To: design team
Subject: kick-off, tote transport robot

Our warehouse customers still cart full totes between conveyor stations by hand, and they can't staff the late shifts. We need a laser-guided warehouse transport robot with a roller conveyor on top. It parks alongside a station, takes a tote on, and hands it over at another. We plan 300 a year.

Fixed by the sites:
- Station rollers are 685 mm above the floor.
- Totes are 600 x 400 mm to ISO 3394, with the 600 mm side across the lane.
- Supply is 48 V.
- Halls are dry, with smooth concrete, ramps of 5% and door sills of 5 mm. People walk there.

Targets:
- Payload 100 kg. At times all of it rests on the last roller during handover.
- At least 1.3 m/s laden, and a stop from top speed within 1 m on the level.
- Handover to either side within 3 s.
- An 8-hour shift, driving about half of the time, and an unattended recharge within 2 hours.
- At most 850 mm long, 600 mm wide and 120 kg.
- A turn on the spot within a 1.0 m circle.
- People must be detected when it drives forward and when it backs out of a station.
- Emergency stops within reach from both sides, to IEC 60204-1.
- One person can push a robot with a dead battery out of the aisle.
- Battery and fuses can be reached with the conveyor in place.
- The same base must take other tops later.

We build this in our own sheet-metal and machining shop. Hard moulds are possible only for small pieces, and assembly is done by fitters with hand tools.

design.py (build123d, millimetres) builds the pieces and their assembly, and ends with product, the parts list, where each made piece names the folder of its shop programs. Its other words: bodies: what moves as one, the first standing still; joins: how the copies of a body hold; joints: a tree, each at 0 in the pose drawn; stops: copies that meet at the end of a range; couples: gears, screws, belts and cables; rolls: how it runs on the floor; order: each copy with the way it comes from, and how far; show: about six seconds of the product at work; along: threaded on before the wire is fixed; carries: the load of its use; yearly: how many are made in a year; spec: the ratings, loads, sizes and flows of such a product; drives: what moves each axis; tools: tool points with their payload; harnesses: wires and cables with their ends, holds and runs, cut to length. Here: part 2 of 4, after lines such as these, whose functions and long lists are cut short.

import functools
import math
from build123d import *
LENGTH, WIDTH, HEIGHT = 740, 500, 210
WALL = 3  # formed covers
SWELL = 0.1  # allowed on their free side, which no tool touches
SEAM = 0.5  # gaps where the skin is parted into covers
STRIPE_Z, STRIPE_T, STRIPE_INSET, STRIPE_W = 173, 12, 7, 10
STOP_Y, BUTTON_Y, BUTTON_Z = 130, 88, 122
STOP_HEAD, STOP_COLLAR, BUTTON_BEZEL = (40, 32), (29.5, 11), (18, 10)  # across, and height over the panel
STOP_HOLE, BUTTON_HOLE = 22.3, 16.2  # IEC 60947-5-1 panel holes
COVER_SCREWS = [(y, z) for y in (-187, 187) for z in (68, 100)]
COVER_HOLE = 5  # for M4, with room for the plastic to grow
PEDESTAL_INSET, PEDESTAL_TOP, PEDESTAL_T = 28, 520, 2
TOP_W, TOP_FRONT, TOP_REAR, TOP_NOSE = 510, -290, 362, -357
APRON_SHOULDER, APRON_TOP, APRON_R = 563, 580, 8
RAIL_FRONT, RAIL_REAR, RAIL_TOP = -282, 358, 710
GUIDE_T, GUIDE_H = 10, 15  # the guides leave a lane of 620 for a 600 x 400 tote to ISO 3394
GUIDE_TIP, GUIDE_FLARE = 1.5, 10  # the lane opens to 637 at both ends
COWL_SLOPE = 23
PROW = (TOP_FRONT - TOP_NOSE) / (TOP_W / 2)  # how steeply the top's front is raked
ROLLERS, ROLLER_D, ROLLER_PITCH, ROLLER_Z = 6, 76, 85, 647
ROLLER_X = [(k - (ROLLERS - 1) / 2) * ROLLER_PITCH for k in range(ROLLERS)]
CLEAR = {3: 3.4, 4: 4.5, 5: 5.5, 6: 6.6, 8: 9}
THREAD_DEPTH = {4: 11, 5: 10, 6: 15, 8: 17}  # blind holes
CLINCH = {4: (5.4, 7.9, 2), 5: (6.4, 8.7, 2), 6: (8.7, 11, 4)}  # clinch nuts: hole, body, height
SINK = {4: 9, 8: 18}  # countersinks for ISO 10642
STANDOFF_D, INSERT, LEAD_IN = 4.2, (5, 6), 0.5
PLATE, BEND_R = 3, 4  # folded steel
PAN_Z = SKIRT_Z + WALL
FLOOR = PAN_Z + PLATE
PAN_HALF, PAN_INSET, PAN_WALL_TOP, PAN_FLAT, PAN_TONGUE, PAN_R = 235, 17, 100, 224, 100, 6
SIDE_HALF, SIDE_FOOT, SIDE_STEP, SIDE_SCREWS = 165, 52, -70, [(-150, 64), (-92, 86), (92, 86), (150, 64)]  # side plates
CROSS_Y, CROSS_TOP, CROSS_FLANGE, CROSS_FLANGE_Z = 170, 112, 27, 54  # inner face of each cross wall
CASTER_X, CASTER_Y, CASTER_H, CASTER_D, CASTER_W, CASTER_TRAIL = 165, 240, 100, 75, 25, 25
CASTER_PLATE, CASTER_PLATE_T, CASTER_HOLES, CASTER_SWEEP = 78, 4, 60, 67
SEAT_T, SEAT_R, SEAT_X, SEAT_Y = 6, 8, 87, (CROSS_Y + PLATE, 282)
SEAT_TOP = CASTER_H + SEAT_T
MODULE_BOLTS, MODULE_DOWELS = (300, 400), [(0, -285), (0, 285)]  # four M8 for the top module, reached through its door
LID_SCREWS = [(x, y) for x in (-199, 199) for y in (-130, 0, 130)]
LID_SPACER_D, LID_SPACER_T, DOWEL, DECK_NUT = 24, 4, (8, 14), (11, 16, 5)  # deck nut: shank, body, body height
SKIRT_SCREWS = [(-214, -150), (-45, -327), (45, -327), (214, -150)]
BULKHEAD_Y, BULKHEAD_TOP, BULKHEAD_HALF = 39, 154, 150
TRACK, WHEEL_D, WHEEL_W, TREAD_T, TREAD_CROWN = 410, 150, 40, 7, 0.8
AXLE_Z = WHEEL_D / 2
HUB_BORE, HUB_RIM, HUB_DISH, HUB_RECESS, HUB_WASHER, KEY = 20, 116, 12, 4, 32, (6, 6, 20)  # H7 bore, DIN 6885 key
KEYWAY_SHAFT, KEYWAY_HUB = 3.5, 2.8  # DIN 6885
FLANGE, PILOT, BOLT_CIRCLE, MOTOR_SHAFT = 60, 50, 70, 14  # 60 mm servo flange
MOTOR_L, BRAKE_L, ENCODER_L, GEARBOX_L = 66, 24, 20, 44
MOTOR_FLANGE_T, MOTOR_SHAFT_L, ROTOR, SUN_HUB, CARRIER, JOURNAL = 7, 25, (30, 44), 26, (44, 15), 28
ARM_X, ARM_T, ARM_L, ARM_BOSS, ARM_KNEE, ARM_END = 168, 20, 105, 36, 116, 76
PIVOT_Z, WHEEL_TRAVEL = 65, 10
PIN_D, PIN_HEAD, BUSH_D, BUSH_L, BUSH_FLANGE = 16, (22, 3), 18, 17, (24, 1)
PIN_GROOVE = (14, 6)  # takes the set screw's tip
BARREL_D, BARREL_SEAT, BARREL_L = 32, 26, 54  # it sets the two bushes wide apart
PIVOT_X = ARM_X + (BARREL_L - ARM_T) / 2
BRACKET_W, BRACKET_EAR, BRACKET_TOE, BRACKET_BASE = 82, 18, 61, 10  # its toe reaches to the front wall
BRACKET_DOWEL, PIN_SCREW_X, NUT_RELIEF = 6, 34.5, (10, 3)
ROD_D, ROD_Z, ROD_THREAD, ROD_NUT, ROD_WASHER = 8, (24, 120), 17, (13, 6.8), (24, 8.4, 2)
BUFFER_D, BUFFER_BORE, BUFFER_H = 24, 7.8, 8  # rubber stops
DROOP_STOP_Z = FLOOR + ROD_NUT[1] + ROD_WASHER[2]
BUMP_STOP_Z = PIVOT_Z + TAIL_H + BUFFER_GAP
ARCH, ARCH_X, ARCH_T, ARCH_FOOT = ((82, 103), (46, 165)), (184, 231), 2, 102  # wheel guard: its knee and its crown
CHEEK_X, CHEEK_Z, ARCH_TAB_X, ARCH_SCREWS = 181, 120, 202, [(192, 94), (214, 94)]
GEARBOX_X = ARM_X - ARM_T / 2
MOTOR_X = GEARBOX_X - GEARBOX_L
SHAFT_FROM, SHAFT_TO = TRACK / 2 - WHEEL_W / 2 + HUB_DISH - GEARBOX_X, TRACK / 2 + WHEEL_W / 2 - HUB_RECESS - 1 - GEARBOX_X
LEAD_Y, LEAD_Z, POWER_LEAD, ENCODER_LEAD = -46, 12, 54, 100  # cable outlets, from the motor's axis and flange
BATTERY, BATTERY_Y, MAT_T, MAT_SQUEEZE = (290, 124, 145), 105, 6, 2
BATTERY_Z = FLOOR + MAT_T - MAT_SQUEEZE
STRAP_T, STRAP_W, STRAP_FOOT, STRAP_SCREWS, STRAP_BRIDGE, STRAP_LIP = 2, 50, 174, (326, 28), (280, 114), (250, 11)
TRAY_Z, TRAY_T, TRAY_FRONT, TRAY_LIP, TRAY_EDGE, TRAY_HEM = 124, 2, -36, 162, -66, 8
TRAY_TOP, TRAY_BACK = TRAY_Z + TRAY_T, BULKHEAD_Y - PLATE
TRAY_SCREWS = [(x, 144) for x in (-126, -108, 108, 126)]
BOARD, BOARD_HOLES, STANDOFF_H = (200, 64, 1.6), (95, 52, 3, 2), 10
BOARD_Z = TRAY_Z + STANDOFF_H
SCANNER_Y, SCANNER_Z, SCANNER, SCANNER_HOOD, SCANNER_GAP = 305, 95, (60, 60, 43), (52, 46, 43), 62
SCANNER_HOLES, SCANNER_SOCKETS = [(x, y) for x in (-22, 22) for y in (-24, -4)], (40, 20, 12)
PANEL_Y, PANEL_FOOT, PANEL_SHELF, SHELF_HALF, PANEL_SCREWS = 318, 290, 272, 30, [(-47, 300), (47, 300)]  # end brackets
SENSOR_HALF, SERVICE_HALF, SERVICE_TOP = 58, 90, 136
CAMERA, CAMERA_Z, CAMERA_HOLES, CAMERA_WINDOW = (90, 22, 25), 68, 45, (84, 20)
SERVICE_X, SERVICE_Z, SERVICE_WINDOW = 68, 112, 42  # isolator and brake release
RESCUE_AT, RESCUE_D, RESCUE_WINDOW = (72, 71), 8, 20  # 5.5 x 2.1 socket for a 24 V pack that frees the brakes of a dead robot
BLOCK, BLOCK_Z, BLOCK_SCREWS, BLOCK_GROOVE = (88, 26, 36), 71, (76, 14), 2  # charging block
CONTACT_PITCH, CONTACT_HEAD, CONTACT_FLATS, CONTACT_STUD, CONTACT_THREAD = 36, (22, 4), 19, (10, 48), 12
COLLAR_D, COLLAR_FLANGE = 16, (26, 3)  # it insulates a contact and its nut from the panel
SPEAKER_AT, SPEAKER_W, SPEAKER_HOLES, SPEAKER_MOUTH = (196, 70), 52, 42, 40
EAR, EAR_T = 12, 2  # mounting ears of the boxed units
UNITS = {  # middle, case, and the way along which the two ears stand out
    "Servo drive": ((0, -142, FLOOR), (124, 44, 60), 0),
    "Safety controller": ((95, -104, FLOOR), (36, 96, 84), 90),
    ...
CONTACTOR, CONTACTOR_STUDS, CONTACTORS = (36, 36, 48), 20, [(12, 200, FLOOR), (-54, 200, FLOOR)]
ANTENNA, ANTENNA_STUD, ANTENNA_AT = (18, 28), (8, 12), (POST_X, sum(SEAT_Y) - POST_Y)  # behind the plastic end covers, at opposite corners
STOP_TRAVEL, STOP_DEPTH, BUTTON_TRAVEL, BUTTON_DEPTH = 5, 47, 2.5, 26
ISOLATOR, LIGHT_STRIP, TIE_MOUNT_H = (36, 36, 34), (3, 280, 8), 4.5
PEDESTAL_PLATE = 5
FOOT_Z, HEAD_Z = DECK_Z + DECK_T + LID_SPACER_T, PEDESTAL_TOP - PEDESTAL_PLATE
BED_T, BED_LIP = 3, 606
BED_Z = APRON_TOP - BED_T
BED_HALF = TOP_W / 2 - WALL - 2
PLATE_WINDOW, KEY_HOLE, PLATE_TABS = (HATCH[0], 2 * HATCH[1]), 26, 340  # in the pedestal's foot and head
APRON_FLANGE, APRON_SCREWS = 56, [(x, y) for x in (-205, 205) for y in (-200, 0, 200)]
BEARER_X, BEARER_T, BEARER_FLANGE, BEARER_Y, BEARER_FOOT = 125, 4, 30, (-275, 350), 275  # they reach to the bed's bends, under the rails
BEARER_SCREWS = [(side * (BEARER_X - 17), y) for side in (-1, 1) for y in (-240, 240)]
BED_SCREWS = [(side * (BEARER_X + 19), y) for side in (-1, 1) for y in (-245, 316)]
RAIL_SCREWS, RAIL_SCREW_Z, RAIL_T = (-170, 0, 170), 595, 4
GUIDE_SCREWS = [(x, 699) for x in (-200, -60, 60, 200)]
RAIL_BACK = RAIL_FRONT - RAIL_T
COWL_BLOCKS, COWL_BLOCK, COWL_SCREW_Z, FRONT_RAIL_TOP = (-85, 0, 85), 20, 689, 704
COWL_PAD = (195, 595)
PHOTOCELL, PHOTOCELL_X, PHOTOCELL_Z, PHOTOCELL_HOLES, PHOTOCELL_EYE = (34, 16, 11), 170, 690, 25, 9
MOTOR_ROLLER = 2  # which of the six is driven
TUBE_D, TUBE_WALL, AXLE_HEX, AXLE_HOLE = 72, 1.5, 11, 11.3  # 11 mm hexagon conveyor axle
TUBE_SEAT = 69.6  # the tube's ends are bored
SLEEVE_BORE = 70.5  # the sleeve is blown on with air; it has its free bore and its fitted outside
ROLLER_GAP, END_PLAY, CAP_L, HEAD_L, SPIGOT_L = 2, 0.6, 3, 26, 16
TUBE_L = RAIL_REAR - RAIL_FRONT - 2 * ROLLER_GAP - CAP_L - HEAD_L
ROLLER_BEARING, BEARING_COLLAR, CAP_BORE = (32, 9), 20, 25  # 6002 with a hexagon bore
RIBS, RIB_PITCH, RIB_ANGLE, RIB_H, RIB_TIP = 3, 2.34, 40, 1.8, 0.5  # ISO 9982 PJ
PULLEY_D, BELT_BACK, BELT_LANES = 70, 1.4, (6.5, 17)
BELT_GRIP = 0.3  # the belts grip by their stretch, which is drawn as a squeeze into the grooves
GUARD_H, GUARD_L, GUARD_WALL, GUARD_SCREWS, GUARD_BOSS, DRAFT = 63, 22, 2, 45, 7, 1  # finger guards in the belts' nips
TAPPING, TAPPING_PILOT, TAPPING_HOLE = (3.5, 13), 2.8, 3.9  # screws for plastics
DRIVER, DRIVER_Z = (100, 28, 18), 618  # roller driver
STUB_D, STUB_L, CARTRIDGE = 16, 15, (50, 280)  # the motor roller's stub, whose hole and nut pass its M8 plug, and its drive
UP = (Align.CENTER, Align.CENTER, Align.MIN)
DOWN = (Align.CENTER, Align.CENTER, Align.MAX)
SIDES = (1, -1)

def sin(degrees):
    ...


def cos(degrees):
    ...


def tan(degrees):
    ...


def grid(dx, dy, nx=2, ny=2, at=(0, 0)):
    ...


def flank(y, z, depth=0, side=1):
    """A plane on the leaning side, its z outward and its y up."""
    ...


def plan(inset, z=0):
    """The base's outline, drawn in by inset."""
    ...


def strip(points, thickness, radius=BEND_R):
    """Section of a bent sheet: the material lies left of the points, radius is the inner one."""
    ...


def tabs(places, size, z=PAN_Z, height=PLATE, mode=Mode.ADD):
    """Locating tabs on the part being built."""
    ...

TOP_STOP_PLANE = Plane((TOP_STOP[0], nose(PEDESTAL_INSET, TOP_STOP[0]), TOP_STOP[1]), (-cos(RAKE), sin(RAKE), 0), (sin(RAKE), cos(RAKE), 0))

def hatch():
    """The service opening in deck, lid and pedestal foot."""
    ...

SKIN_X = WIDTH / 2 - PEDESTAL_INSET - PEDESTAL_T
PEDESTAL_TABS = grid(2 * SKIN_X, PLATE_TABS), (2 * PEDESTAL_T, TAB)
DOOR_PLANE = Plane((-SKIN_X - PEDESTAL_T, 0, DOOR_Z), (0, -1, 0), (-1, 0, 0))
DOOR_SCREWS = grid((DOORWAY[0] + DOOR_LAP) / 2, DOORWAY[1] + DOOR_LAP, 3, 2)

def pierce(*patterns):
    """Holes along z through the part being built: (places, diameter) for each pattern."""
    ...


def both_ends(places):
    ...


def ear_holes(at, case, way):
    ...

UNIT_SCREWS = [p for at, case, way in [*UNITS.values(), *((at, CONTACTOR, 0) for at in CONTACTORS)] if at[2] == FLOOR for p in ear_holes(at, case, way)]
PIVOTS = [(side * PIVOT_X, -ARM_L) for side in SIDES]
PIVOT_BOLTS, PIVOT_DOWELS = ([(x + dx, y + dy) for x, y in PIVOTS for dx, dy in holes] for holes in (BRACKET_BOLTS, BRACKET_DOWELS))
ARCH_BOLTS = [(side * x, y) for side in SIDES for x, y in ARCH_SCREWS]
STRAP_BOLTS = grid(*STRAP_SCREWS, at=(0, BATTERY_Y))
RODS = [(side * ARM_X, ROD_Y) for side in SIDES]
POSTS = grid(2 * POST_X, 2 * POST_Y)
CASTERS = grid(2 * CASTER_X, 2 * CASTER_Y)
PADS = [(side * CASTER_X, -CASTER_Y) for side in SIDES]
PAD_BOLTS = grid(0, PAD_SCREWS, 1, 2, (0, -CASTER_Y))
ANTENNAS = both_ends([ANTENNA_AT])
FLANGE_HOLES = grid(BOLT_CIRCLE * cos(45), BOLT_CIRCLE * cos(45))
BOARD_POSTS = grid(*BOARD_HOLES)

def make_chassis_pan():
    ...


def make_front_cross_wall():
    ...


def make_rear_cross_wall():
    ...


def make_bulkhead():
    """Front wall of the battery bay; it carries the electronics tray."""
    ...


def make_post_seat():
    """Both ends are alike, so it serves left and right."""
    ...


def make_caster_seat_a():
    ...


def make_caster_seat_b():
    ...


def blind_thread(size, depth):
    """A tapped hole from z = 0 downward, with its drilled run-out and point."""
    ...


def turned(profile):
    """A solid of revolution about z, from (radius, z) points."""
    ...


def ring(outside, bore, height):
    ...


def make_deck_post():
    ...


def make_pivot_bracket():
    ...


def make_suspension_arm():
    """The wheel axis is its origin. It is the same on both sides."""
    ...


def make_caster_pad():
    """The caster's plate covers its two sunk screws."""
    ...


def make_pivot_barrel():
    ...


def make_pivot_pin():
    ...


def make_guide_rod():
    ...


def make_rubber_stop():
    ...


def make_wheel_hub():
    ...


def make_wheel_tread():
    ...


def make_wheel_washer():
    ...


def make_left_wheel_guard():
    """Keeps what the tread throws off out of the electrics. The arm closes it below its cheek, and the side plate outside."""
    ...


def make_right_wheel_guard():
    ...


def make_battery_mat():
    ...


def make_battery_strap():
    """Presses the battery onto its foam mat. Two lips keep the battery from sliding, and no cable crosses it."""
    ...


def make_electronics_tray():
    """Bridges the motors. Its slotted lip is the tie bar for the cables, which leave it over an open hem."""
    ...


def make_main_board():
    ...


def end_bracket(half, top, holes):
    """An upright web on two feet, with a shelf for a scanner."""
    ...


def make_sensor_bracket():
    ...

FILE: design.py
def make_service_panel():
    return end_bracket(SERVICE_HALF, SERVICE_TOP, [(grid(*BLOCK_SCREWS, at=(0, BLOCK_Z)), CLEAR[4]), (grid(CONTACT_PITCH, 0, 2, 1, (0, BLOCK_Z)), COLLAR_D + 0.4),
                                                   ([(-SERVICE_X, SERVICE_Z)], STOP_HOLE), ([(SERVICE_X, SERVICE_Z)], BUTTON_HOLE), ([RESCUE_AT], RESCUE_D + 0.2)])


def make_charging_block():
    with BuildPart() as block:
        with BuildSketch():
            RectangleRounded(*BLOCK[:2], 4)
        extrude(amount=BLOCK[2])
        with Locations((0, 0, BLOCK[2])):
            Box(BLOCK[0], CONTACT_FLATS + 0.2, BLOCK_GROOVE, align=DOWN, mode=Mode.SUBTRACT)  # keeps the contacts from turning
        pierce((grid(CONTACT_PITCH, 0, 2, 1), CONTACT_STUD[0] + 0.2))
        with Locations([Pos(p) * Rot(180, 0, 0) for p in grid(*BLOCK_SCREWS)]):
            add(blind_thread(4, THREAD_DEPTH[4]), mode=Mode.SUBTRACT)
    return block.part


def contact_profile():
    head, stud, end = CONTACT_HEAD[0] / 2, CONTACT_STUD[0] / 2, -CONTACT_STUD[1]
    return [(0, end), (stud - 1, end), (stud, end + 1), (stud, 0), (head, 0), (head, CONTACT_HEAD[1] - 1), (head - 1, CONTACT_HEAD[1]), (0, CONTACT_HEAD[1])]


def make_charging_contact():
    with BuildPart() as contact:
        add(turned(contact_profile()))
        Box(BLOCK[0], CONTACT_FLATS, 2 * CONTACT_STUD[1], mode=Mode.INTERSECT)
        with Locations(Pos(0, 0, -CONTACT_STUD[1]) * Rot(180, 0, 0)):
            add(blind_thread(5, THREAD_DEPTH[5]), mode=Mode.SUBTRACT)
    return contact.part


def collar_profile():
    bore, neck, (flange, thick), end = CONTACT_STUD[0] / 2 + 0.1, COLLAR_D / 2, COLLAR_FLANGE, 0.3 - PLATE
    return [(bore, end), (neck - LEAD_IN, end), (neck, end + LEAD_IN), (neck, 0), (flange / 2, 0), (flange / 2, thick), (bore, thick)]


def make_contact_collar():
    return turned(collar_profile())


# Frame of the conveyor

def pedestal_plate(*holes):
    with BuildPart() as plate:
        with BuildSketch():
            add(plan(PEDESTAL_INSET + PEDESTAL_T + 0.1))
            RectangleRounded(*PLATE_WINDOW, 30, mode=Mode.SUBTRACT)
        extrude(amount=PEDESTAL_PLATE)
        tabs(*PEDESTAL_TABS, 0, PEDESTAL_PLATE)
        pierce(*holes)
    return plate.part


def make_pedestal_foot():
    with BuildPart() as foot:
        add(pedestal_plate((grid(*MODULE_BOLTS), CLEAR[8]), (MODULE_DOWELS, DOWEL[0] + 0.5), (LID_SCREWS, 2 * COVER_HOLE)))
        extrude(hatch(), PEDESTAL_PLATE, mode=Mode.SUBTRACT)
    return foot.part


def make_pedestal_head():
    return pedestal_plate((grid(*MODULE_BOLTS), KEY_HOLE), (APRON_SCREWS, 4), (BEARER_SCREWS, 5))


@functools.cache
def make_left_bearer():
    """A Z section under the bed, cut back at the rear to clear the apron."""
    front, rear = BEARER_Y
    with BuildPart() as bearer:
        with BuildSketch(Plane.XZ.offset(-rear)):
            add(strip([(BEARER_X - BEARER_FLANGE, PEDESTAL_TOP), (BEARER_X + BEARER_T, PEDESTAL_TOP), (BEARER_X + BEARER_T, BED_Z - BEARER_T), (BEARER_X + BEARER_FLANGE, BED_Z - BEARER_T)], BEARER_T))
        extrude(amount=rear - front)
        with BuildSketch(Plane.YZ):
            Polygon((BEARER_FOOT, HEAD_Z), (rear, HEAD_Z), (rear, BED_Z - 18), (BEARER_FOOT, PEDESTAL_TOP + 18), align=None)
        extrude(amount=WIDTH, mode=Mode.SUBTRACT)
        pierce((BEARER_SCREWS, CLEAR[5]), (BED_SCREWS, CLINCH[6][0]))
    return bearer.part


def make_right_bearer():
    with BuildPart() as bearer:
        mirror(make_left_bearer(), about=Plane.YZ)
    return bearer.part


def make_conveyor_bed():
    with BuildPart() as bed:
        with BuildSketch(Plane.YZ):
            add(strip([(RAIL_FRONT, BED_LIP), (RAIL_FRONT, BED_Z), (RAIL_REAR, BED_Z), (RAIL_REAR, BED_LIP)], BED_T))
        extrude(amount=BED_HALF, both=True)
        pierce((BED_SCREWS, CLEAR[6]))
        with Locations([Plane.XZ * Pos(x, RAIL_SCREW_Z) for x in RAIL_SCREWS]):
            Hole(CLINCH[6][0] / 2)
    return bed.part


IDLER_X = [x for k, x in enumerate(ROLLER_X) if k != MOTOR_ROLLER]
IDLERS, DRIVEN = [(x, ROLLER_Z) for x in IDLER_X], [(ROLLER_X[MOTOR_ROLLER], ROLLER_Z)]
RAIL_BOLTS, COWL_SCREWS = [(x, RAIL_SCREW_Z) for x in RAIL_SCREWS], [(x, COWL_SCREW_Z) for x in COWL_BLOCKS]
PHOTOCELLS = grid(2 * PHOTOCELL_X, 0, 2, 1, (0, PHOTOCELL_Z))
PHOTOCELL_SCREWS = [p for at in PHOTOCELLS for p in grid(PHOTOCELL_HOLES, 0, 2, 1, at)]
GUARDS = grid(ROLLER_PITCH, 0, ROLLERS - 1, 1, (0, ROLLER_Z))
GUARD_BOLTS = [p for at in GUARDS for p in grid(0, GUARD_SCREWS, 1, 2, at)]
DRIVER_SCREWS = ear_holes((0, DRIVER_Z), DRIVER, 0)


def rail_outline(width, foot, top, *holes):
    with BuildSketch() as flat:
        with Locations((0, foot)):
            RectangleRounded(width, top - foot, 4, align=(Align.CENTER, Align.MIN))
        for places, hole in ((IDLERS + RAIL_BOLTS, CLEAR[6]), (GUIDE_SCREWS, TAPPING_HOLE), *holes):
            with Locations(places):
                Circle(hole / 2, mode=Mode.SUBTRACT)
    return flat.sketch


def make_front_rail():
    with BuildPart() as rail:
        with BuildSketch(Plane.XZ.offset(-RAIL_FRONT)):
            add(rail_outline(2 * BED_HALF, BED_Z, FRONT_RAIL_TOP, (DRIVEN, STUB_D + 0.3), (PHOTOCELLS, PHOTOCELL_EYE), (PHOTOCELL_SCREWS, 3), (DRIVER_SCREWS, 4)))
        extrude(amount=RAIL_T)
        with Locations([Plane((x, RAIL_FRONT, z), z_dir=(0, 1, 0)) for x, z in COWL_SCREWS]):
            CounterSinkHole(CLEAR[4] / 2, SINK[4] / 2, RAIL_T, 90)  # no head stands in the tote's way
    return rail.part


def make_rear_rail():
    with BuildPart() as rail:
        with BuildSketch(Plane.XZ.offset(-RAIL_REAR)):
            add(rail_outline(TOP_W, APRON_TOP + SEAM, RAIL_TOP, (GUARD_BOLTS, TAPPING_HOLE)))
            with Locations(DRIVEN):
                RegularPolygon(AXLE_HOLE / 2, 6, major_radius=False, mode=Mode.SUBTRACT)  # takes the motor roller's torque
        extrude(amount=-RAIL_T)
    return rail.part


def guide_outline():
    half, flare = TOP_W / 2, (GUIDE_T - GUIDE_TIP) / tan(GUIDE_FLARE)
    with BuildSketch() as flat:
        Polygon((-half, 0), (half, 0), (half, GUIDE_TIP), (half - flare, GUIDE_T), (flare - half, GUIDE_T), (-half, GUIDE_TIP), align=None)
    return flat.sketch


def make_tote_guide():
    """A sliding strip along a rail's top edge; its tapered ends lead the tote in."""
    with BuildPart() as guide:
        extrude(guide_outline(), -GUIDE_H)
        with Locations([Plane.XZ * Pos(x, z - RAIL_TOP) for x, z in GUIDE_SCREWS]):
            Hole(TAPPING_PILOT / 2)
    return guide.part


def guard_outline(inset):
    with BuildSketch() as waist:
        Rectangle(ROLLER_PITCH, GUARD_H - 2 * inset)
        with GridLocations(ROLLER_PITCH, 0, 2, 1):
            Circle(ROLLER_D / 2 + inset, mode=Mode.SUBTRACT)
        fillet(waist.vertices(), 1.5)
    return waist.sketch


def guard_wells():
    """They core out the bosses beyond the screws' tips."""
    with BuildPart() as wells:
        with Locations([(x, y, TAPPING[1]) for x, y in grid(0, GUARD_SCREWS, 1, 2)]):
            Cone(GUARD_WALL, GUARD_WALL + 0.2, GUARD_L - TAPPING[1], align=UP)
    return wells.part


def make_finger_guard():
    """Fills the room inside a belt between two heads. Its open side lies on the rear rail."""
    deep = GUARD_L - GUARD_WALL
    with BuildPart() as guard:
        extrude(guard_outline(0), GUARD_L, taper=DRAFT)
        extrude(guard_outline(GUARD_WALL), deep, taper=DRAFT, mode=Mode.SUBTRACT)
        with GridLocations(0, GUARD_SCREWS, 1, 2):
            Cone(GUARD_BOSS / 2, GUARD_BOSS / 2 + deep * tan(DRAFT), deep, align=UP)
            Cone(TAPPING_PILOT / 2, TAPPING_PILOT / 2 - 0.15, TAPPING[1], align=UP, mode=Mode.SUBTRACT)
        add(guard_wells(), mode=Mode.SUBTRACT)
    return guard.part


COWL_PAD_L = RAIL_BACK - TOP_NOSE - COWL_PAD[0] * PROW - (WALL + 0.05) * math.hypot(1, PROW)


def make_cowl_pad():
    """Cemented low in the cowl's raked front, it leads a knock into the rail."""
    with BuildPart() as pad:
        Box(COWL_BLOCK, COWL_BLOCK, 2 * COWL_PAD_L, align=UP)
        split(bisect_by=Plane((0, 0, COWL_PAD_L), z_dir=(PROW, 0, 1)), keep=Keep.BOTTOM)
    return pad.part


def make_cowl_block():
    """Cemented under the cowl's sloping top; its screw's axis is y."""
    roof = Plane((0, RAIL_T, RAIL_TOP - COWL_SCREW_Z), z_dir=(0, -sin(COWL_SLOPE), cos(COWL_SLOPE))).offset(-WALL - 0.05)
    with BuildPart() as block:
        with Locations((0, -COWL_BLOCK / 2, -COWL_BLOCK / 2)):
            Box(COWL_BLOCK, COWL_BLOCK, 2 * COWL_BLOCK, align=UP)
        split(bisect_by=roof, keep=Keep.BOTTOM)
        with Locations(Plane.XZ):
            Hole(INSERT[0] / 2, INSERT[1] + 3)
    return block.part


# Idler rollers: z runs along the roller from its outer end inward

def make_roller_tube():
    with BuildPart() as tube:
        add(ring(TUBE_D, TUBE_D - 2 * TUBE_WALL, TUBE_L))
        with Locations((0, 0, 0), (0, 0, TUBE_L)):
            Hole(TUBE_SEAT / 2, SPIGOT_L + 1)
    return tube.part


def make_roller_sleeve():
    return ring(ROLLER_D, SLEEVE_BORE, TUBE_L)


def ribs(lane, radius):
    """The zigzag of the belt's ribs about a lane, as (radius, z)."""
    mouth = RIB_TIP / 2 + RIB_H * tan(RIB_ANGLE / 2)
    middles = [lane + (k - (RIBS - 1) / 2) * RIB_PITCH for k in range(RIBS)]
    return [p for z in middles for p in ((radius, z - mouth), (radius - RIB_H, z - RIB_TIP / 2), (radius - RIB_H, z + RIB_TIP / 2), (radius, z + mouth))]


def head_outside():
    r = PULLEY_D / 2
    return [(r - LEAD_IN, 0), (r, LEAD_IN), *(p for lane in BELT_LANES for p in ribs(lane, r)), (r, HEAD_L - CAP_L), (ROLLER_D / 2, HEAD_L - CAP_L), (ROLLER_D / 2, HEAD_L)]


def cap_outside():
    return [(ROLLER_D / 2 - LEAD_IN, 0), (ROLLER_D / 2, LEAD_IN), (ROLLER_D / 2, CAP_L)]


def housing_profile(outside):
    """A bearing housing. Its seat and its spigot are 0.09 tight."""
    seat, spigot, shoulder = ROLLER_BEARING[0] / 2 - 0.045, TUBE_SEAT / 2 + 0.045, outside[-1][1]
    end = shoulder + SPIGOT_L
    return [(CAP_BORE / 2, ROLLER_BEARING[1]), (seat, ROLLER_BEARING[1]), (seat, LEAD_IN), (seat + LEAD_IN, 0), *outside,
            (spigot, shoulder), (spigot, end - 2), (spigot - 1, end), (CAP_BORE / 2, end)]


def make_roller_cap():
    return turned(housing_profile(cap_outside()))


def make_roller_head():
    return turned(housing_profile(head_outside()))


AXLE_L = RAIL_REAR - RAIL_FRONT


def axle_chamfer(end, inward):
    return [(AXLE_HEX / 2 - 0.2 + step, end + inward * step) for step in (0, 1.5)]


def hexagon_bar(length):
    """Axle stock with its corners chamfered at both ends."""
    with BuildPart() as bar:
        with BuildSketch():
            RegularPolygon(AXLE_HEX / 2, 6, major_radius=False)
        extrude(amount=length)
        add(turned([(0, 0), *axle_chamfer(0, 1), *axle_chamfer(length, -1)[::-1], (0, length)]), mode=Mode.INTERSECT)
    return bar.part


def make_roller_axle():
    """It fits between the rails, so each idler goes in and comes out by itself."""
    with BuildPart() as axle:
        add(hexagon_bar(AXLE_L))
        with Locations(Pos(0, 0, AXLE_L), Rot(180, 0, 0)):
            add(blind_thread(6, THREAD_DEPTH[6]), mode=Mode.SUBTRACT)
    return axle.part


# Bought drive parts. The z of motor and gearbox points outward along the wheel's axis, their x forward

def motor_section(start, length, bore, outlet=None):
    with BuildPart() as section:
        with BuildSketch(Plane.XY.offset(-start)):
            RegularPolygon(FLANGE / 2, 8, major_radius=False, rotation=22.5)
            Circle(bore / 2, mode=Mode.SUBTRACT)
        extrude(amount=-length)
        if outlet:
            with Locations((FLANGE / 2 - 1, 0, -outlet)):
                Box(-LEAD_Y - FLANGE / 2 + 9, 2 * LEAD_Z, 16, align=(Align.MIN, Align.CENTER, Align.CENTER))
    return section.part


def make_motor_stator():
    with BuildPart() as stator:
        add(motor_section(0, MOTOR_L, MOTOR_SHAFT, POWER_LEAD))
        with BuildSketch():
            RectangleRounded(FLANGE, FLANGE, 6)
        extrude(amount=-MOTOR_FLANGE_T)
        Cylinder(PILOT / 2, 3, align=UP)
        pierce((FLANGE_HOLES, CLEAR[4]), ([(0, 0)], MOTOR_SHAFT + 0.1))
        with Locations((0, 0, -MOTOR_L / 2)):
            Cylinder(ROTOR[0] / 2 + 0.5, ROTOR[1] + 0.4, mode=Mode.SUBTRACT)
    return stator.part


def make_motor_rotor():
    with BuildPart() as rotor:
        with Locations((0, 0, MOTOR_SHAFT_L)):
            Cylinder(MOTOR_SHAFT / 2, MOTOR_SHAFT_L + MOTOR_L + BRAKE_L + ENCODER_L / 2, align=DOWN)
        chamfer(rotor.edges().filter_by(GeomType.CIRCLE), LEAD_IN)
        with Locations((0, 0, -MOTOR_L / 2)):
            Cylinder(ROTOR[0] / 2, ROTOR[1])
        with Locations((MOTOR_SHAFT / 2 - 0.5, 0, MOTOR_SHAFT_L - 10)):
            Box(5, 5, 16)  # DIN 6885 key
    return rotor.part


def make_motor_brake():
    return motor_section(MOTOR_L, BRAKE_L, MOTOR_SHAFT + 1)


def make_motor_encoder():
    with BuildPart() as encoder:
        add(motor_section(MOTOR_L + BRAKE_L, ENCODER_L, MOTOR_SHAFT + 1, ENCODER_LEAD))
        with Locations((0, 0, -MOTOR_L - BRAKE_L - ENCODER_L)):
            Cylinder(MOTOR_SHAFT, 3, align=UP)
    return encoder.part


def make_gearbox_housing():
    with BuildPart() as housing:
        Cylinder(FLANGE / 2 - 1, GEARBOX_L, align=DOWN)
        with BuildSketch(Plane.XY.offset(-14), Plane.XY.offset(-GEARBOX_L)):
            RectangleRounded(FLANGE, FLANGE, 6)
        extrude(amount=14)
        Cylinder(PILOT / 2 - 0.01, SHAFT_FROM - 2, align=UP)  # the nose holds two bearings and the lip seal
        chamfer(housing.edges().group_by(Axis.Z)[-1], 1)
        add(turned([(0, -GEARBOX_L), (PILOT / 2 + 0.02, -GEARBOX_L), (PILOT / 2 + 0.02, 4 - GEARBOX_L), (SUN_HUB / 2 - 2, 4 - GEARBOX_L),
                    (SUN_HUB / 2 - 2, 4.9 - GEARBOX_L), (SUN_HUB / 2 + 0.1, 4.9 - GEARBOX_L), (SUN_HUB / 2 + 0.1, -CARRIER[1] - 0.2),
                    (CARRIER[0] / 2 + 1, -CARRIER[1] - 0.2), (CARRIER[0] / 2 + 1, -1.8), (JOURNAL / 2 + 0.05, -1.8), (JOURNAL / 2 + 0.05, SHAFT_FROM), (0, SHAFT_FROM)]), mode=Mode.SUBTRACT)
        with Locations(FLANGE_HOLES):
            Hole(5 / 2, 13)
        with Locations([(x, y, -GEARBOX_L) for x, y in FLANGE_HOLES]):
            Hole(4 / 2, 12)
    return housing.part


def make_gearbox_input():
    with BuildPart() as sun:
        add(turned([(MOTOR_SHAFT / 2, 5), (SUN_HUB / 2, 5), (SUN_HUB / 2, GEARBOX_L - CARRIER[1] - 0.5), (0, GEARBOX_L - CARRIER[1] - 0.5), (0, MOTOR_SHAFT_L + 1), (MOTOR_SHAFT / 2, MOTOR_SHAFT_L + 1)]))
        with Locations((MOTOR_SHAFT / 2 - 0.2, 0, 0)):
            Box(5, 5, MOTOR_SHAFT_L, align=UP, mode=Mode.SUBTRACT)
    return sun.part


def make_wheel_key():
    with BuildPart() as key:
        with BuildSketch(Plane.YZ.offset(HUB_BORE / 2 - KEYWAY_SHAFT)):
            with Locations((0, (SHAFT_FROM + SHAFT_TO) / 2)):
                SlotOverall(KEY[2], KEY[0], rotation=90)
        extrude(amount=KEY[1])
    return key.part


def make_gearbox_output():
    seat = HUB_BORE / 2 - 0.005
    with BuildPart() as shaft:
        add(turned([(0, -CARRIER[1]), (CARRIER[0] / 2, -CARRIER[1]), (CARRIER[0] / 2, -2), (JOURNAL / 2, -2), (JOURNAL / 2, SHAFT_FROM), (seat, SHAFT_FROM),
                    (seat, SHAFT_TO - LEAD_IN), (seat - LEAD_IN, SHAFT_TO), (3, SHAFT_TO), (3, SHAFT_TO - 16), (0, SHAFT_TO - 16)]))
        add(make_wheel_key(), mode=Mode.SUBTRACT)
    return shaft.part


def make_pivot_bush():
    flange, thick = BUSH_FLANGE
    return turned([(PIN_D / 2 + 0.015, thick - BUSH_L), (BUSH_D / 2 - 0.4, thick - BUSH_L), (BUSH_D / 2, thick - BUSH_L + 0.8), (BUSH_D / 2, 0), (flange / 2, 0), (flange / 2, thick), (PIN_D / 2 + 0.015, thick)])


CASTER_AXLE = Location((0, CASTER_TRAIL, CASTER_D / 2 - CASTER_H), (0, 90, 0))


def make_caster_plate():
    with BuildPart() as plate:
        with BuildSketch():
            RectangleRounded(CASTER_PLATE, CASTER_PLATE, 8)
        extrude(amount=-CASTER_PLATE_T)
        pierce((grid(CASTER_HOLES, CASTER_HOLES), CLEAR[6]))
        add(turned([(0, -19), (12, -19), (12, -17.1), (7, -17.1), (7, -8.4), (28, -8.4), (24, -CASTER_PLATE_T), (0, -CASTER_PLATE_T)]))  # upper race and king pin
    return plate.part


def make_caster_fork():
    axle = CASTER_AXLE.position
    with BuildPart() as fork:
        with BuildSketch(Plane.YZ) as side:
            Polygon((-24, -13), (axle.Y - 9, axle.Z - 10), (axle.Y + 13, axle.Z - 10), (26, -13), align=None)
            fillet(side.vertices().group_by(Axis.Y)[0], 8)
        extrude(amount=CASTER_W / 2 + 7, both=True)
        with Locations((0, 0, -17)):
            Box(CASTER_W + 6, 2 * CASTER_D, CASTER_H, align=DOWN, mode=Mode.SUBTRACT)
        add(turned([(0, -14), (29, -14), (28, -8.5), (0, -8.5)]))  # lower race
        Hole(7.1)
        with Locations(CASTER_AXLE):
            Cylinder(5, CASTER_W + 18)
    return fork.part


def make_caster_wheel():
    half, hub = CASTER_W / 2, CASTER_W / 2 + 2.8
    side = [(5.05, hub), (11, hub), (11, half - 4), (27, half - 4), (29, half), (CASTER_D / 2, half)]
    with BuildPart() as wheel:
        add(turned([*((r, -z) for r, z in side), *side[::-1]]))
        fillet(wheel.edges().filter_by(GeomType.CIRCLE).group_by(SortBy.RADIUS)[-1], 4)
    return wheel.part


def make_bearing_outer():
    with BuildPart() as outer:
        add(ring(ROLLER_BEARING[0], BEARING_COLLAR + 0.1, ROLLER_BEARING[1]))
        with Locations((0, 0, ROLLER_BEARING[1] / 2)):
            Cylinder(BEARING_COLLAR / 2 + 2.05, 4.1, mode=Mode.SUBTRACT)  # raceway
    return outer.part


def make_bearing_inner():
    with BuildPart() as inner:
        with Locations((0, 0, ROLLER_BEARING[1])):
            Cylinder(BEARING_COLLAR / 2, ROLLER_BEARING[1] + ROLLER_GAP - END_PLAY, align=DOWN)
        with Locations((0, 0, ROLLER_BEARING[1] / 2)):
            Cylinder(BEARING_COLLAR / 2 + 2, 4)  # the row of balls
        with BuildSketch():
            RegularPolygon(AXLE_HEX / 2 + 0.05, 6, major_radius=False)
        extrude(amount=ROLLER_BEARING[1], both=True, mode=Mode.SUBTRACT)
    return inner.part


def make_motor_roller_shell():
    length, bore = TUBE_L + CAP_L, TUBE_D / 2 - TUBE_WALL
    return turned([(BEARING_COLLAR / 2 + 0.05, 0), *cap_outside()[:2], (ROLLER_D / 2, length), (bore, length), (bore, SPIGOT_L), (BEARING_COLLAR / 2 + 0.05, SPIGOT_L)])


def make_motor_roller_head():
    return turned([(BEARING_COLLAR / 2 + 0.05, 0), *head_outside(), (BEARING_COLLAR / 2 + 0.05, HEAD_L)])


def make_motor_roller_stator():
    """The fixed axle with the cartridge of motor, gearing and brake; z = 0 lies on the front rail."""
    with BuildPart() as stator:
        Cylinder(STUB_D / 2, STUB_L, align=DOWN)
        Cylinder(BEARING_COLLAR / 2, AXLE_L, align=UP)
        with Locations((0, 0, ROLLER_GAP + SPIGOT_L + 0.2)):
            Cylinder(CARTRIDGE[0] / 2, CARTRIDGE[1], align=UP)
        add(hexagon_bar(AXLE_L + RAIL_T))
        with Locations((0, 0, AXLE_L + RAIL_T)):
            Hole(3, THREAD_DEPTH[6])
    return stator.part


def make_ribbed_belt():
    """Round two heads, one pitch apart along x."""
    inside = ribs(0, PULLEY_D / 2 - BELT_GRIP)
    back = PULLEY_D / 2 + BELT_BACK
    with BuildPart() as belt:
        with BuildSketch(Plane.YZ) as section:
            Polygon(*inside, (back, inside[-1][1]), (back, inside[0][1]), align=None)
        extrude(amount=ROLLER_PITCH / 2, dir=(1, 0, 0))
        mirror(about=Plane.XZ)
        revolve(section.sketch, Axis.Z, 180)
        mirror(about=Plane.YZ.offset(ROLLER_PITCH / 2))
    return belt.part


# Bought electrics

def boxed(case, way, fins=0):
    """A closed unit on two ears, with cooling grooves in its long sides."""
    long, wide = (case[0], case[1]) if way == 0 else (case[1], case[0])
    with BuildPart() as unit:
        with BuildSketch():
            RectangleRounded(*case[:2], 3)
        extrude(amount=case[2])
        chamfer(unit.edges().group_by(Axis.Z)[-1], 0.8)
        with BuildSketch():
            RectangleRounded(long + 2 * EAR, wide - 6, 3, rotation=way)
        extrude(amount=EAR_T)
        pierce((ear_holes((0, 0), case, way), CLEAR[4]))
        if fins:
            with Locations([Rot(0, 0, way) * Pos(x, y, case[2] / 2) for x, y in grid((long - 20) / (fins - 1), wide, fins, 2)]):
                Box(4, 6, case[2] - 14, mode=Mode.SUBTRACT)
    return unit.part


def make_servo_drive():
    return boxed(*UNITS["Servo drive"][1:], 13)


def make_safety_controller():
    return boxed(*UNITS["Safety controller"][1:])


def make_radio():
    return boxed(*UNITS["Radio"][1:])


def make_converter_24_v():
    return boxed(*UNITS["Converter 24 V"][1:], 9)


def make_converter_12_v():
    return boxed(*UNITS["Converter 12 V"][1:], 8)


def make_computer():
    return boxed(*UNITS["Computer"][1:], 15)


def make_inertial_unit():
    return boxed(*UNITS["Inertial unit"][1:])


def make_braking_resistor():
    return boxed(*UNITS["Braking resistor"][1:])


def make_precharge_resistor():
    return boxed(*UNITS["Precharge resistor"][1:])


def make_roller_driver():
    return boxed(DRIVER, 0)


def make_fuse_block():
    case = UNITS["Fuse block"][1]
    with BuildPart() as block:
        add(boxed(case, 0))
        with Locations([(x, y, case[2]) for x, y in grid(43, 0, 3, 1, (0, 8))]):
            Box(19, 5, 9, align=UP)  # blade fuses
    return block.part


def make_contactor():
    with BuildPart() as contactor:
        add(boxed(CONTACTOR, 0))
        with Locations((0, 0, CONTACTOR[2])):
            Box(2, CONTACTOR[1] - 6, 8, align=UP)  # barrier between the poles
            with GridLocations(CONTACTOR_STUDS, 0, 2, 1):
                Hole(5 / 2, THREAD_DEPTH[5])
    return contactor.part


def make_battery():
    with BuildPart() as battery:
        Box(*BATTERY, align=UP)
        fillet(battery.edges(), 3)
        with BuildSketch(Plane.XY.offset(BATTERY[2] - 8)):  # seam of the lid
            Rectangle(*BATTERY[:2])
            RectangleRounded(BATTERY[0] - 1, BATTERY[1] - 1, 3, mode=Mode.SUBTRACT)
        extrude(amount=1, mode=Mode.SUBTRACT)
        with Locations([(x, y, BATTERY[2] - 36) for x, y in grid(BATTERY[0], 0, 2, 1)]):
            Box(24, 90, 24, mode=Mode.SUBTRACT)  # grips
    return battery.part

def make_laser_scanner():
    """It looks along +y; its sockets stand behind it."""
    with BuildPart() as scanner:
        with BuildSketch():
            RectangleRounded(*SCANNER[:2], 8)
        extrude(amount=SCANNER[2])
        with Locations((0, 0, SCANNER[2])):
            Cone(SCANNER_HOOD[0] / 2, SCANNER_HOOD[1] / 2, SCANNER_HOOD[2], align=UP)
        with Locations((0, -SCANNER[1] / 2 - SCANNER_SOCKETS[1] / 2)):
            Box(*SCANNER_SOCKETS, align=UP)
        with Locations(SCANNER_HOLES):
            Hole(3 / 2, 7)
    return scanner.part


def make_depth_camera():
    with BuildPart() as camera:
        with BuildSketch():
            SlotOverall(CAMERA[0], CAMERA[2])
        extrude(amount=CAMERA[1])
        with GridLocations(CAMERA_HOLES, 0, 2, 1):
            Hole(3 / 2, 7)
        with Locations([(x, y, CAMERA[1]) for x, y in grid(25, 0, 3, 1)]):
            Hole(5, 1)  # lenses and projector
    return camera.part


def make_antenna():
    r, top, (stud, length) = ANTENNA[0] / 2, ANTENNA[1], ANTENNA_STUD
    return turned([(0, -length), (stud / 2, -length), (stud / 2, 0), (r, 0), (r, 10), (r - 2, top - 2), (r - 4, top), (0, top)])


def make_speaker():
    """Its flange lies on z = 0 and its magnet stands above."""
    mouth = SPEAKER_MOUTH / 2
    with BuildPart() as speaker:
        with BuildSketch():
            RectangleRounded(SPEAKER_W, SPEAKER_W, 5)
        extrude(amount=PLATE)
        add(turned([(0, 0), (mouth + 4, 0), (mouth - 4, 14), (mouth - 2, 14), (mouth - 2, 24), (0, 24)]))
        Cone(mouth, 6, 8, align=UP, mode=Mode.SUBTRACT)
        pierce((grid(SPEAKER_HOLES, SPEAKER_HOLES), CLEAR[3]))
    return speaker.part


def make_light_strip():
    with BuildPart() as light:
        Box(*LIGHT_STRIP, align=(Align.MAX, Align.CENTER, Align.CENTER))
    return light.part


def make_photocell():
    with BuildPart() as cell:
        with BuildSketch():
            RectangleRounded(*PHOTOCELL[:2], 2)
        extrude(amount=PHOTOCELL[2])
        Cylinder(PHOTOCELL_EYE / 2 - 0.5, PLATE - 1, align=DOWN)
        pierce((grid(PHOTOCELL_HOLES, 0, 2, 1), CLEAR[3]))
    return cell.part


def make_stop_body():
    r, top = STOP_COLLAR[0] / 2, STOP_COLLAR[1]
    return turned([(0, -14), (11, -14), (11, 0), (r, 0), (r, top - 1), (r - 1, top), (8.1, top), (8.1, 0), (0, 0)])


def make_stop_head():
    r, under = STOP_HEAD[0] / 2, STOP_COLLAR[1] + STOP_TRAVEL + 1
    with BuildPart() as head:
        add(turned([(0, STOP_TRAVEL), (8, STOP_TRAVEL), (8, under), (r, under), (r, STOP_HEAD[1]), (0, STOP_HEAD[1])]))
        fillet(head.edges().filter_by(GeomType.CIRCLE).group_by(Axis.Z)[-1], 9)
    return head.part


def make_stop_contacts():
    with BuildPart() as contacts:
        with BuildSketch(Plane.XY.offset(-14)):
            RectangleRounded(30, 30, 3)
        extrude(amount=14 - STOP_DEPTH)
    return contacts.part


def make_ring_nut():
    with BuildPart() as nut:
        add(ring(29, 22, 6))
        with PolarLocations(15, 8):
            Hole(1.5)
    return nut.part


def make_button_body():
    r, top = BUTTON_BEZEL[0] / 2, BUTTON_BEZEL[1]
    return turned([(0, -BUTTON_DEPTH), (7.5, -BUTTON_DEPTH), (8, -15), (8, 0), (r, 0), (r, top - 1), (r - 1, top), (6.1, top), (6.1, 0), (0, 0)])


def make_button_cap():
    top = BUTTON_BEZEL[1]
    return turned([(0, BUTTON_TRAVEL), (6, BUTTON_TRAVEL), (6, top), (5.5, top + 0.5), (0, top + 0.5)])


def make_isolator():
    """Its case lies behind the panel at z < 0; its neck and knob come through."""
    with BuildPart() as switch:
        with BuildSketch():
            RectangleRounded(*ISOLATOR[:2], 4)
        extrude(amount=-ISOLATOR[2])
        Cylinder(11, 11, align=UP)
        with BuildSketch():
            SlotOverall(21, 7)
        extrude(amount=23)
    return switch.part


def make_rescue_socket():
    r = RESCUE_D / 2
    return turned([(0, -13), (3.25, -13), (3.25, -8), (r, -8), (r, 0), (5, 0), (5, 2), (2.8, 2), (2.8, -7), (1, -7), (1, 1), (0, 1)])


def make_tie_mount():
    with BuildPart() as mount:
        Box(19, 19, 1.2, align=UP)
        Box(6, 10, TIE_MOUNT_H, align=UP)
        with Locations((0, 0, 1.2)):
            Box(6, 6, 1.8, align=UP, mode=Mode.SUBTRACT)
    return mount.part


# Standard parts

def socket(part, top, size, depth):
    with BuildPart() as screw:
        add(part)
        with BuildSketch(Plane.XY.offset(top)):
            RegularPolygon(size / 2, 6, major_radius=False)
        extrude(amount=-depth, mode=Mode.SUBTRACT)
    return screw.part


def shank(d, length):
    return [(0, -length), (0.4 * d, -length), (d / 2, 0.1 * d - length)]


@functools.cache
def button_screw(d, length, washer=0):
    """ISO 7380, with a captive washer of that diameter if given."""
    head, high, key = {3: (5.7, 1.65, 2), 4: (7.6, 2.2, 2.5), 5: (9.5, 2.75, 3), 6: (10.5, 3.3, 4), 8: (14, 4.4, 5)}[d]
    base = 1.6 if washer else 0
    collar = [(washer / 2, 0), (washer / 2, base)] if washer else []
    with BuildPart() as screw:
        with BuildSketch(Plane.XZ):
            with BuildLine():
                Polyline((0.7 * key, base + high), (0, base + high), *shank(d, length), (d / 2, 0), *collar, (head / 2, base), (head / 2, base + 0.15 * high))
                RadiusArc((head / 2, base + 0.15 * high), (0.7 * key, base + high), -0.6 * head)
            make_face()
        revolve(axis=Axis.Z)
    return socket(screw.part, base + high, key, 0.6 * high)


@functools.cache
def cap_screw(d, length):
    """ISO 4762."""
    head, key = {3: (5.5, 2.5), 4: (7, 3), 5: (8.5, 4), 8: (13, 6)}[d]
    return socket(turned([*shank(d, length), (d / 2, 0), (head / 2, 0), (head / 2, 0.9 * d), (head / 2 - 0.1 * d, d), (0, d)]), d, key, d / 2)


@functools.cache
def sunk_screw(d, length):
    """ISO 10642."""
    return socket(turned([*shank(d, length), (d / 2, -0.62 * d), (1.12 * d, 0), (0, 0)]), 0, 5 * d / 8, 0.45 * d)


def tapping_screw(d, length):
    """Pan head, for plastics."""
    return socket(turned([(0, -length), (0.1 * d, -length), (d / 2, 0.8 * d - length), (d / 2, 0), (3.3, 0), (3.3, 1.7), (2.25, 2.9), (0, 2.9)]), 2.9, 2.5, 1.6)


def set_screw(d, length):
    """ISO 4026."""
    return socket(turned([*shank(d, length), (d / 2, 0), (0, 0)]), 0, d / 2, 0.7 * d)


@functools.cache
def hex_nut(d, flats, height, collar=0):
    with BuildPart() as nut:
        with BuildSketch():
            RegularPolygon(flats / 2, 6, major_radius=False)
        extrude(amount=height)
        if collar:
            Cylinder(flats / 2 - 0.5, height + collar, align=UP)
        Hole(d / 2)
    return nut.part


@functools.cache
def dowel(d, length):
    return turned([(0, 0), (0.4 * d, 0), (d / 2, 0.1 * d), (d / 2, length - 0.1 * d), (0.4 * d, length), (0, length)])


@functools.cache
def press_nut(d, neck, body, height, grip=0.9):
    return turned([(d / 2, -grip), (neck / 2, -grip), (neck / 2, 0), (body / 2, 0), (body / 2, height), (d / 2, height)])


def make_cowl_insert():
    return turned([(2, -INSERT[1]), (INSERT[0] / 2, -INSERT[1]), (INSERT[0] / 2, 0), (2, 0)])


# Places

FLIP = Rot(180, 0, 0)


def upright(places, z):
    return [Pos(x, y, z) for x, y in places]


def inverted(places, z):
    return [Pos(x, y, z) * FLIP for x, y in places]


def facing(way, y, places):
    """Places given as (x, z), whose own z points along +y or -y."""
    return [Plane((x, y, z), (1, 0, 0), (0, way, 0)).location for x, z in places]


def on_axle(x, y=0, way=1, z=AXLE_Z):
    """Left, then right: z outward (or inward), x forward."""
    return [Plane((side * x, y, z), (0, -1, 0), (side * way, 0, 0)).location for side in SIDES]


def stuck(at, along=(0, 1, 0), out=(0, 0, 1)):
    """The place of a tie mount: its cable runs along its y."""
    return Plane(at, Vector(along).cross(Vector(out)), out).location


HANDS = [("left", 1, 1), ("right", 2, -1)]  # name, which copy of a pair it is, sign of x
ENDS = [Rot(0, 0, 0), Rot(0, 0, 180)]
ROLLER_FRONT, ROLLER_REAR = RAIL_FRONT + ROLLER_GAP, RAIL_REAR - ROLLER_GAP
BEARINGS = facing(1, ROLLER_FRONT, IDLERS) + facing(-1, ROLLER_REAR, IDLERS)
CONTACTS = grid(CONTACT_PITCH, 0, 2, 1, (0, BLOCK_Z))
CONTACT_Y = PANEL_Y + BLOCK[2] - BLOCK_GROOVE
CONTACT_END = CONTACT_Y - CONTACT_STUD[1]
POLES = [p for at in CONTACTORS for p in grid(-CONTACTOR_STUDS, 0, 2, 1, at)]
POLE_Z, LUG_T = FLOOR + CONTACTOR[2], 0.8
SIDE_X = PAN_HALF + PLATE
STOPS = [*((Plane(place), PLATE) for place in on_axle(SIDE_X, STOP_Y, z=BUTTON_Z)), (TOP_STOP_PLANE, PEDESTAL_T)]  # face and panel thickness
BUTTONS = [*((Plane(place), PLATE) for place in on_axle(SIDE_X, BUTTON_Y, z=BUTTON_Z)), (Plane((SERVICE_X, PANEL_Y, SERVICE_Z), (1, 0, 0), (0, 1, 0)), PLATE)]
LIGHT_X, LIGHT_Z = WIDTH / 2 - STRIPE_INSET - STRIPE_W, STRIPE_Z + STRIPE_T / 2
LANES = [((194, 32), (158, 200)), ((207, 10), (170, 222)), ((221, 32), (190, 240))]  # cables pass the battery's ends by a wheel guard and a caster seat
TIE_MOUNTS = {  # what each is stuck on, and its place
    "computer": ("Computer-1", stuck((-6, -193, FLOOR + UNITS["Computer"][1][2]))),
    "front wall": ("Front cross wall-1", stuck((-20, -CROSS_Y, 102), (1, 0, 0), (0, 1, 0))),
    "head": ("Pedestal head-1", stuck((20, -215, PEDESTAL_TOP))),
    **{f"skin {n}": ("Left pedestal skin-1", stuck((SKIN_X, y, z), along, (-1, 0, 0))) for n, (y, z, along) in enumerate(((10, 280, (0, 0, 1)), (160, 440, (0, 1, 0)), (-90, 440, (0, 1, 0))), 1)},
    "speaker": ("Left wheel guard-1", stuck((CHEEK_X - ARCH_T, 28, 151), out=(-1, 0, 0))),
}
for hand, _, side in HANDS:
    TIE_MOUNTS[f"{hand} cheek"] = f"{hand.title()} wheel guard-1", stuck((side * (CHEEK_X - ARCH_T), 45, 131), out=(-side, 0, 0))
    for n, ((x, y), (seat_x, seat_y)) in enumerate(LANES, 1):
        TIE_MOUNTS[f"{hand} guard {n}"] = f"{hand.title()} wheel guard-1", stuck((side * x, y, ARCH[1][1] + ARCH_T))
        TIE_MOUNTS[f"{hand} seat {n}"] = f"Caster seat {'A' if side > 0 else 'B'}-1", stuck((side * seat_x, seat_y, SEAT_TOP), (-side, 1, 0))
SIDE_BOLTS = list(zip(*(on_axle(SIDE_X, y, z=z) for y, z in SIDE_SCREWS)))
CLINCH_NUTS = {  # by size: the sheet, and the places of nuts that face one way
    4: [("Chassis pan-1", inverted(UNIT_SCREWS + ARCH_BOLTS, PAN_Z)), ("Chassis pan-1", upright(both_ends(SKIRT_SCREWS), FLOOR)),
        ("Electronics tray-1", inverted(ear_holes(*UNITS["Inertial unit"]), TRAY_Z)), ("Right pedestal skin-1", [DOOR_PLANE.location * Pos(*p, -PEDESTAL_T) * FLIP for p in DOOR_SCREWS]),
        *((f"{name} cross wall-1", [end * flank(y, z, 2 * WALL + SWELL + PLATE, side).location * FLIP for y, z in COVER_SCREWS if y > 0]) for name, end in zip(("Rear", "Front"), ENDS) for side in SIDES)],
    5: [("Chassis pan-1", inverted(both_ends(PANEL_SCREWS) + STRAP_BOLTS, PAN_Z)), ("Bulkhead-1", facing(1, BULKHEAD_Y, TRAY_SCREWS))],
    6: [*(("Chassis pan-1", [place * Pos(0, 0, -2 * PLATE) * FLIP for place in places]) for places in SIDE_BOLTS),
        *((f"{hand} bearer-1", inverted([p for p in BED_SCREWS if p[0] * side > 0], BED_Z - BEARER_T)) for hand, side in zip(("Left", "Right"), SIDES)),
        ("Conveyor bed-1", facing(1, RAIL_FRONT + BED_T, RAIL_BOLTS)), ("Conveyor bed-1", facing(-1, RAIL_REAR - BED_T, RAIL_BOLTS))],
}


def clinched(size):
    return [place for _, places in CLINCH_NUTS[size] for place in places]


if __name__ == "__main__":
    def at(places, piece):
        return [place * piece for place in places]

    assembly = Compound(children=[
        make_chassis_pan(),  # Chassis pan-1
        ENDS[1] * make_front_cross_wall(),  # Front cross wall-1
        make_rear_cross_wall(),  # Rear cross wall-1
        make_bulkhead(),  # Bulkhead-1
        *at(clinched(4), press_nut(4, *CLINCH[4])),  # Clinch nut M4
        *at(clinched(5), press_nut(5, *CLINCH[5])),  # Clinch nut M5
        *at(clinched(6), press_nut(6, *CLINCH[6])),  # Clinch nut M6
        make_caster_seat_a(),  # Caster seat A-1
        make_caster_seat_b(),  # Caster seat B-1
        *at([Pos(0, -sum(SEAT_Y)), ENDS[1]], make_post_seat()),  # Post seat
        *at(upright(POSTS, SEAT_TOP), make_deck_post()),  # Deck post
        *at(inverted(POSTS, CASTER_H), cap_screw(8, 16)),  # Post screw
        *at(upright(CASTERS, CASTER_H), make_caster_plate()),  # Caster plate
        *at(upright(CASTERS, CASTER_H), make_caster_fork()),  # Caster fork
        *at([p * CASTER_AXLE for p in upright(CASTERS, CASTER_H)], make_caster_wheel()),  # Caster wheel
        *at(inverted([p for c in CASTERS for p in grid(CASTER_HOLES, CASTER_HOLES, at=c)], CASTER_H - CASTER_PLATE_T), button_screw(6, 10)),  # Caster screw

        *at(upright(PIVOTS, FLOOR), make_pivot_bracket()),  # Pivot bracket
        *at(upright(PIVOT_DOWELS, PAN_Z), dowel(BRACKET_DOWEL, 12)),  # Bracket dowel
        *at(inverted(PIVOT_BOLTS, PAN_Z), button_screw(8, 12)),  # Bracket screw
        *at(on_axle(PIVOT_X + BRACKET_W / 2, -ARM_L, -1, PIVOT_Z), make_pivot_pin()),  # Pivot pin
        *at(upright([(side * (PIVOT_X + PIN_SCREW_X), -ARM_L) for side in SIDES], PIVOT_Z + PIN_GROOVE[0] / 2 + 10), set_screw(5, 10)),  # Pin screw
        *at([Pos(side * ARM_X, 0, AXLE_Z) for side in SIDES], make_suspension_arm()),  # Suspension arm
        *at(on_axle(GEARBOX_X, -ARM_L, 1, PIVOT_Z), make_pivot_barrel()),  # Pivot barrel
        *at(on_axle(GEARBOX_X + BARREL_L, -ARM_L, 1, PIVOT_Z) + on_axle(GEARBOX_X, -ARM_L, -1, PIVOT_Z), make_pivot_bush()),  # Pivot bush
        *at([place * end for place, end in zip(upright(PADS, CASTER_H), ENDS)], make_caster_pad()),  # Caster pad
        *at(inverted([(side * ARM_X, y) for side in SIDES for _, y in PAD_BOLTS], CASTER_H + 0.04), sunk_screw(8, 20)),  # Pad screw
        *at(on_axle(GEARBOX_X), make_gearbox_housing()),  # Gearbox housing
        *at(on_axle(GEARBOX_X), make_gearbox_output()),  # Gearbox output
        *at(on_axle(MOTOR_X), make_gearbox_input()),  # Gearbox input
        *at([p * Pos(h) for p in on_axle(ARM_X + ARM_T / 2) for h in FLANGE_HOLES], cap_screw(5, 30)),  # Gearbox screw
        *at(on_axle(MOTOR_X), make_motor_stator()),  # Motor stator
        *at(on_axle(MOTOR_X), make_motor_rotor()),  # Motor rotor
        *at(on_axle(MOTOR_X), make_motor_brake()),  # Motor brake
        *at(on_axle(MOTOR_X), make_motor_encoder()),  # Motor encoder
        *at([p * Pos(h) for p in on_axle(MOTOR_X - MOTOR_FLANGE_T, way=-1) for h in FLANGE_HOLES], cap_screw(4, 16)),  # Motor screw
        *at(on_axle(GEARBOX_X), make_wheel_key()),  # Wheel key
        *at(on_axle(TRACK / 2), make_wheel_hub()),  # Wheel hub
        *at(on_axle(TRACK / 2), make_wheel_tread()),  # Wheel tread
        *at(on_axle((TRACK + WHEEL_W) / 2 - HUB_RECESS), make_wheel_washer()),  # Wheel washer
        *at(on_axle((TRACK + WHEEL_W) / 2 - HUB_RECESS + PLATE), button_screw(6, 16)),  # Wheel screw
        *at(upright(RODS, ROD_Z[0]), make_guide_rod()),  # Guide rod
        *at(upright(RODS, FLOOR), hex_nut(8, *ROD_NUT)),  # Foot nut
        *at(inverted(RODS, PAN_Z), hex_nut(8, 13, 4)),  # Rod nut
        *at(upright(RODS, FLOOR + ROD_NUT[1]) + upright(RODS, BUMP_STOP_Z + BUFFER_H), ring(*ROD_WASHER)),  # Rod washer
        *at(upright(RODS, DROOP_STOP_Z) + upright(RODS, BUMP_STOP_Z), make_rubber_stop()),  # Rubber stop
        *at(upright(RODS, BUMP_STOP_Z + BUFFER_H + ROD_WASHER[2]), hex_nut(8, *ROD_NUT, 2.4)),  # Lock nut
        make_left_wheel_guard(),  # Left wheel guard-1
        make_right_wheel_guard(),  # Right wheel guard-1
        *at(upright(ARCH_BOLTS, FLOOR + ARCH_T), cap_screw(4, 8)),  # Wheel guard screw

        Pos(UNITS["Servo drive"][0]) * make_servo_drive(),  # Servo drive-1
        Pos(UNITS["Safety controller"][0]) * make_safety_controller(),  # Safety controller-1
        Pos(UNITS["Radio"][0]) * make_radio(),  # Radio-1
        Pos(UNITS["Converter 24 V"][0]) * make_converter_24_v(),  # Converter 24 V-1
        Pos(UNITS["Converter 12 V"][0]) * make_converter_12_v(),  # Converter 12 V-1
        Pos(UNITS["Computer"][0]) * make_computer(),  # Computer-1
        Pos(UNITS["Fuse block"][0]) * make_fuse_block(),  # Fuse block-1
        Pos(UNITS["Braking resistor"][0]) * make_braking_resistor(),  # Braking resistor-1
        Pos(UNITS["Precharge resistor"][0]) * make_precharge_resistor(),  # Precharge resistor-1
        *at(map(Pos, CONTACTORS), make_contactor()),  # Contactor
        *at(upright(UNIT_SCREWS, FLOOR + EAR_T), cap_screw(4, 8)),  # Unit screw
        *at(upright(ear_holes(*UNITS["Inertial unit"]), TRAY_TOP + EAR_T) + facing(-1, RAIL_BACK - EAR_T, DRIVER_SCREWS), cap_screw(4, 6)),  # Ear screw
        *at(upright(POLES, POLE_Z + LUG_T) + facing(-1, CONTACT_END - LUG_T, CONTACTS), button_screw(5, 8)),  # Terminal screw
        *at(facing(-1, CROSS_Y, [SPEAKER_AT]), make_speaker()),  # Speaker
        *at(facing(-1, CROSS_Y - PLATE, grid(SPEAKER_HOLES, SPEAKER_HOLES, at=SPEAKER_AT)), button_screw(3, 6)),  # Speaker screw
        Pos(0, BATTERY_Y, FLOOR) * make_battery_mat(),  # Battery mat-1
        Pos(0, BATTERY_Y, BATTERY_Z) * make_battery(),  # Battery-1
        Pos(0, BATTERY_Y) * make_battery_strap(),  # Battery strap-1
        *at(upright(STRAP_BOLTS, FLOOR + STRAP_T), button_screw(5, 8)),  # Strap screw
        *at([place for _, place in TIE_MOUNTS.values()], make_tie_mount()),  # Tie mount
        make_electronics_tray(),  # Electronics tray-1
        *at(facing(-1, TRAY_BACK - TRAY_T, TRAY_SCREWS), button_screw(5, 8)),  # Tray screw
        *at(upright(BOARD_POSTS, TRAY_Z), ring(STANDOFF_D, 3, STANDOFF_H)),  # Board standoff
        Pos(0, 0, BOARD_Z) * make_main_board(),  # Main board-1
        *at(upright(BOARD_POSTS, BOARD_Z + BOARD[2]), button_screw(3, 6)),  # Board screw
        Pos(UNITS["Inertial unit"][0]) * make_inertial_unit(),  # Inertial unit-1
        *at(upright(ANTENNAS, SEAT_TOP), make_antenna()),  # Antenna
        *at(inverted(ANTENNAS, CASTER_H), hex_nut(8, 13, 4)),  # Antenna nut
        ENDS[1] * make_sensor_bracket(),  # Sensor bracket-1
        make_service_panel(),  # Service panel-1
        *at(upright(both_ends(PANEL_SCREWS), FLOOR + PLATE), button_screw(5, 8)),  # Panel screw
        *at([end * Pos(0, SCANNER_Y, SCANNER_Z) for end in ENDS[::-1]], make_laser_scanner()),  # Laser scanner
        *at([end * Pos(0, SCANNER_Y) * p for end in ENDS[::-1] for p in inverted(SCANNER_HOLES, SCANNER_Z - PLATE)], button_screw(3, 8)),  # Scanner screw
        *at(facing(-1, -PANEL_Y, [(0, CAMERA_Z)]), make_depth_camera()),  # Depth camera
        *at(facing(1, PLATE - PANEL_Y, grid(CAMERA_HOLES, 0, 2, 1, (0, CAMERA_Z))), button_screw(3, 8)),  # Camera screw
        *at(facing(1, PANEL_Y, [(0, BLOCK_Z)]), make_charging_block()),  # Charging block
        *at(facing(-1, PANEL_Y - PLATE, grid(*BLOCK_SCREWS, at=(0, BLOCK_Z))), button_screw(4, 12)),  # Block screw
        *at(facing(1, CONTACT_Y, CONTACTS), make_charging_contact()),  # Charging contact
        *at(facing(-1, PANEL_Y - PLATE, CONTACTS), make_contact_collar()),  # Contact collar
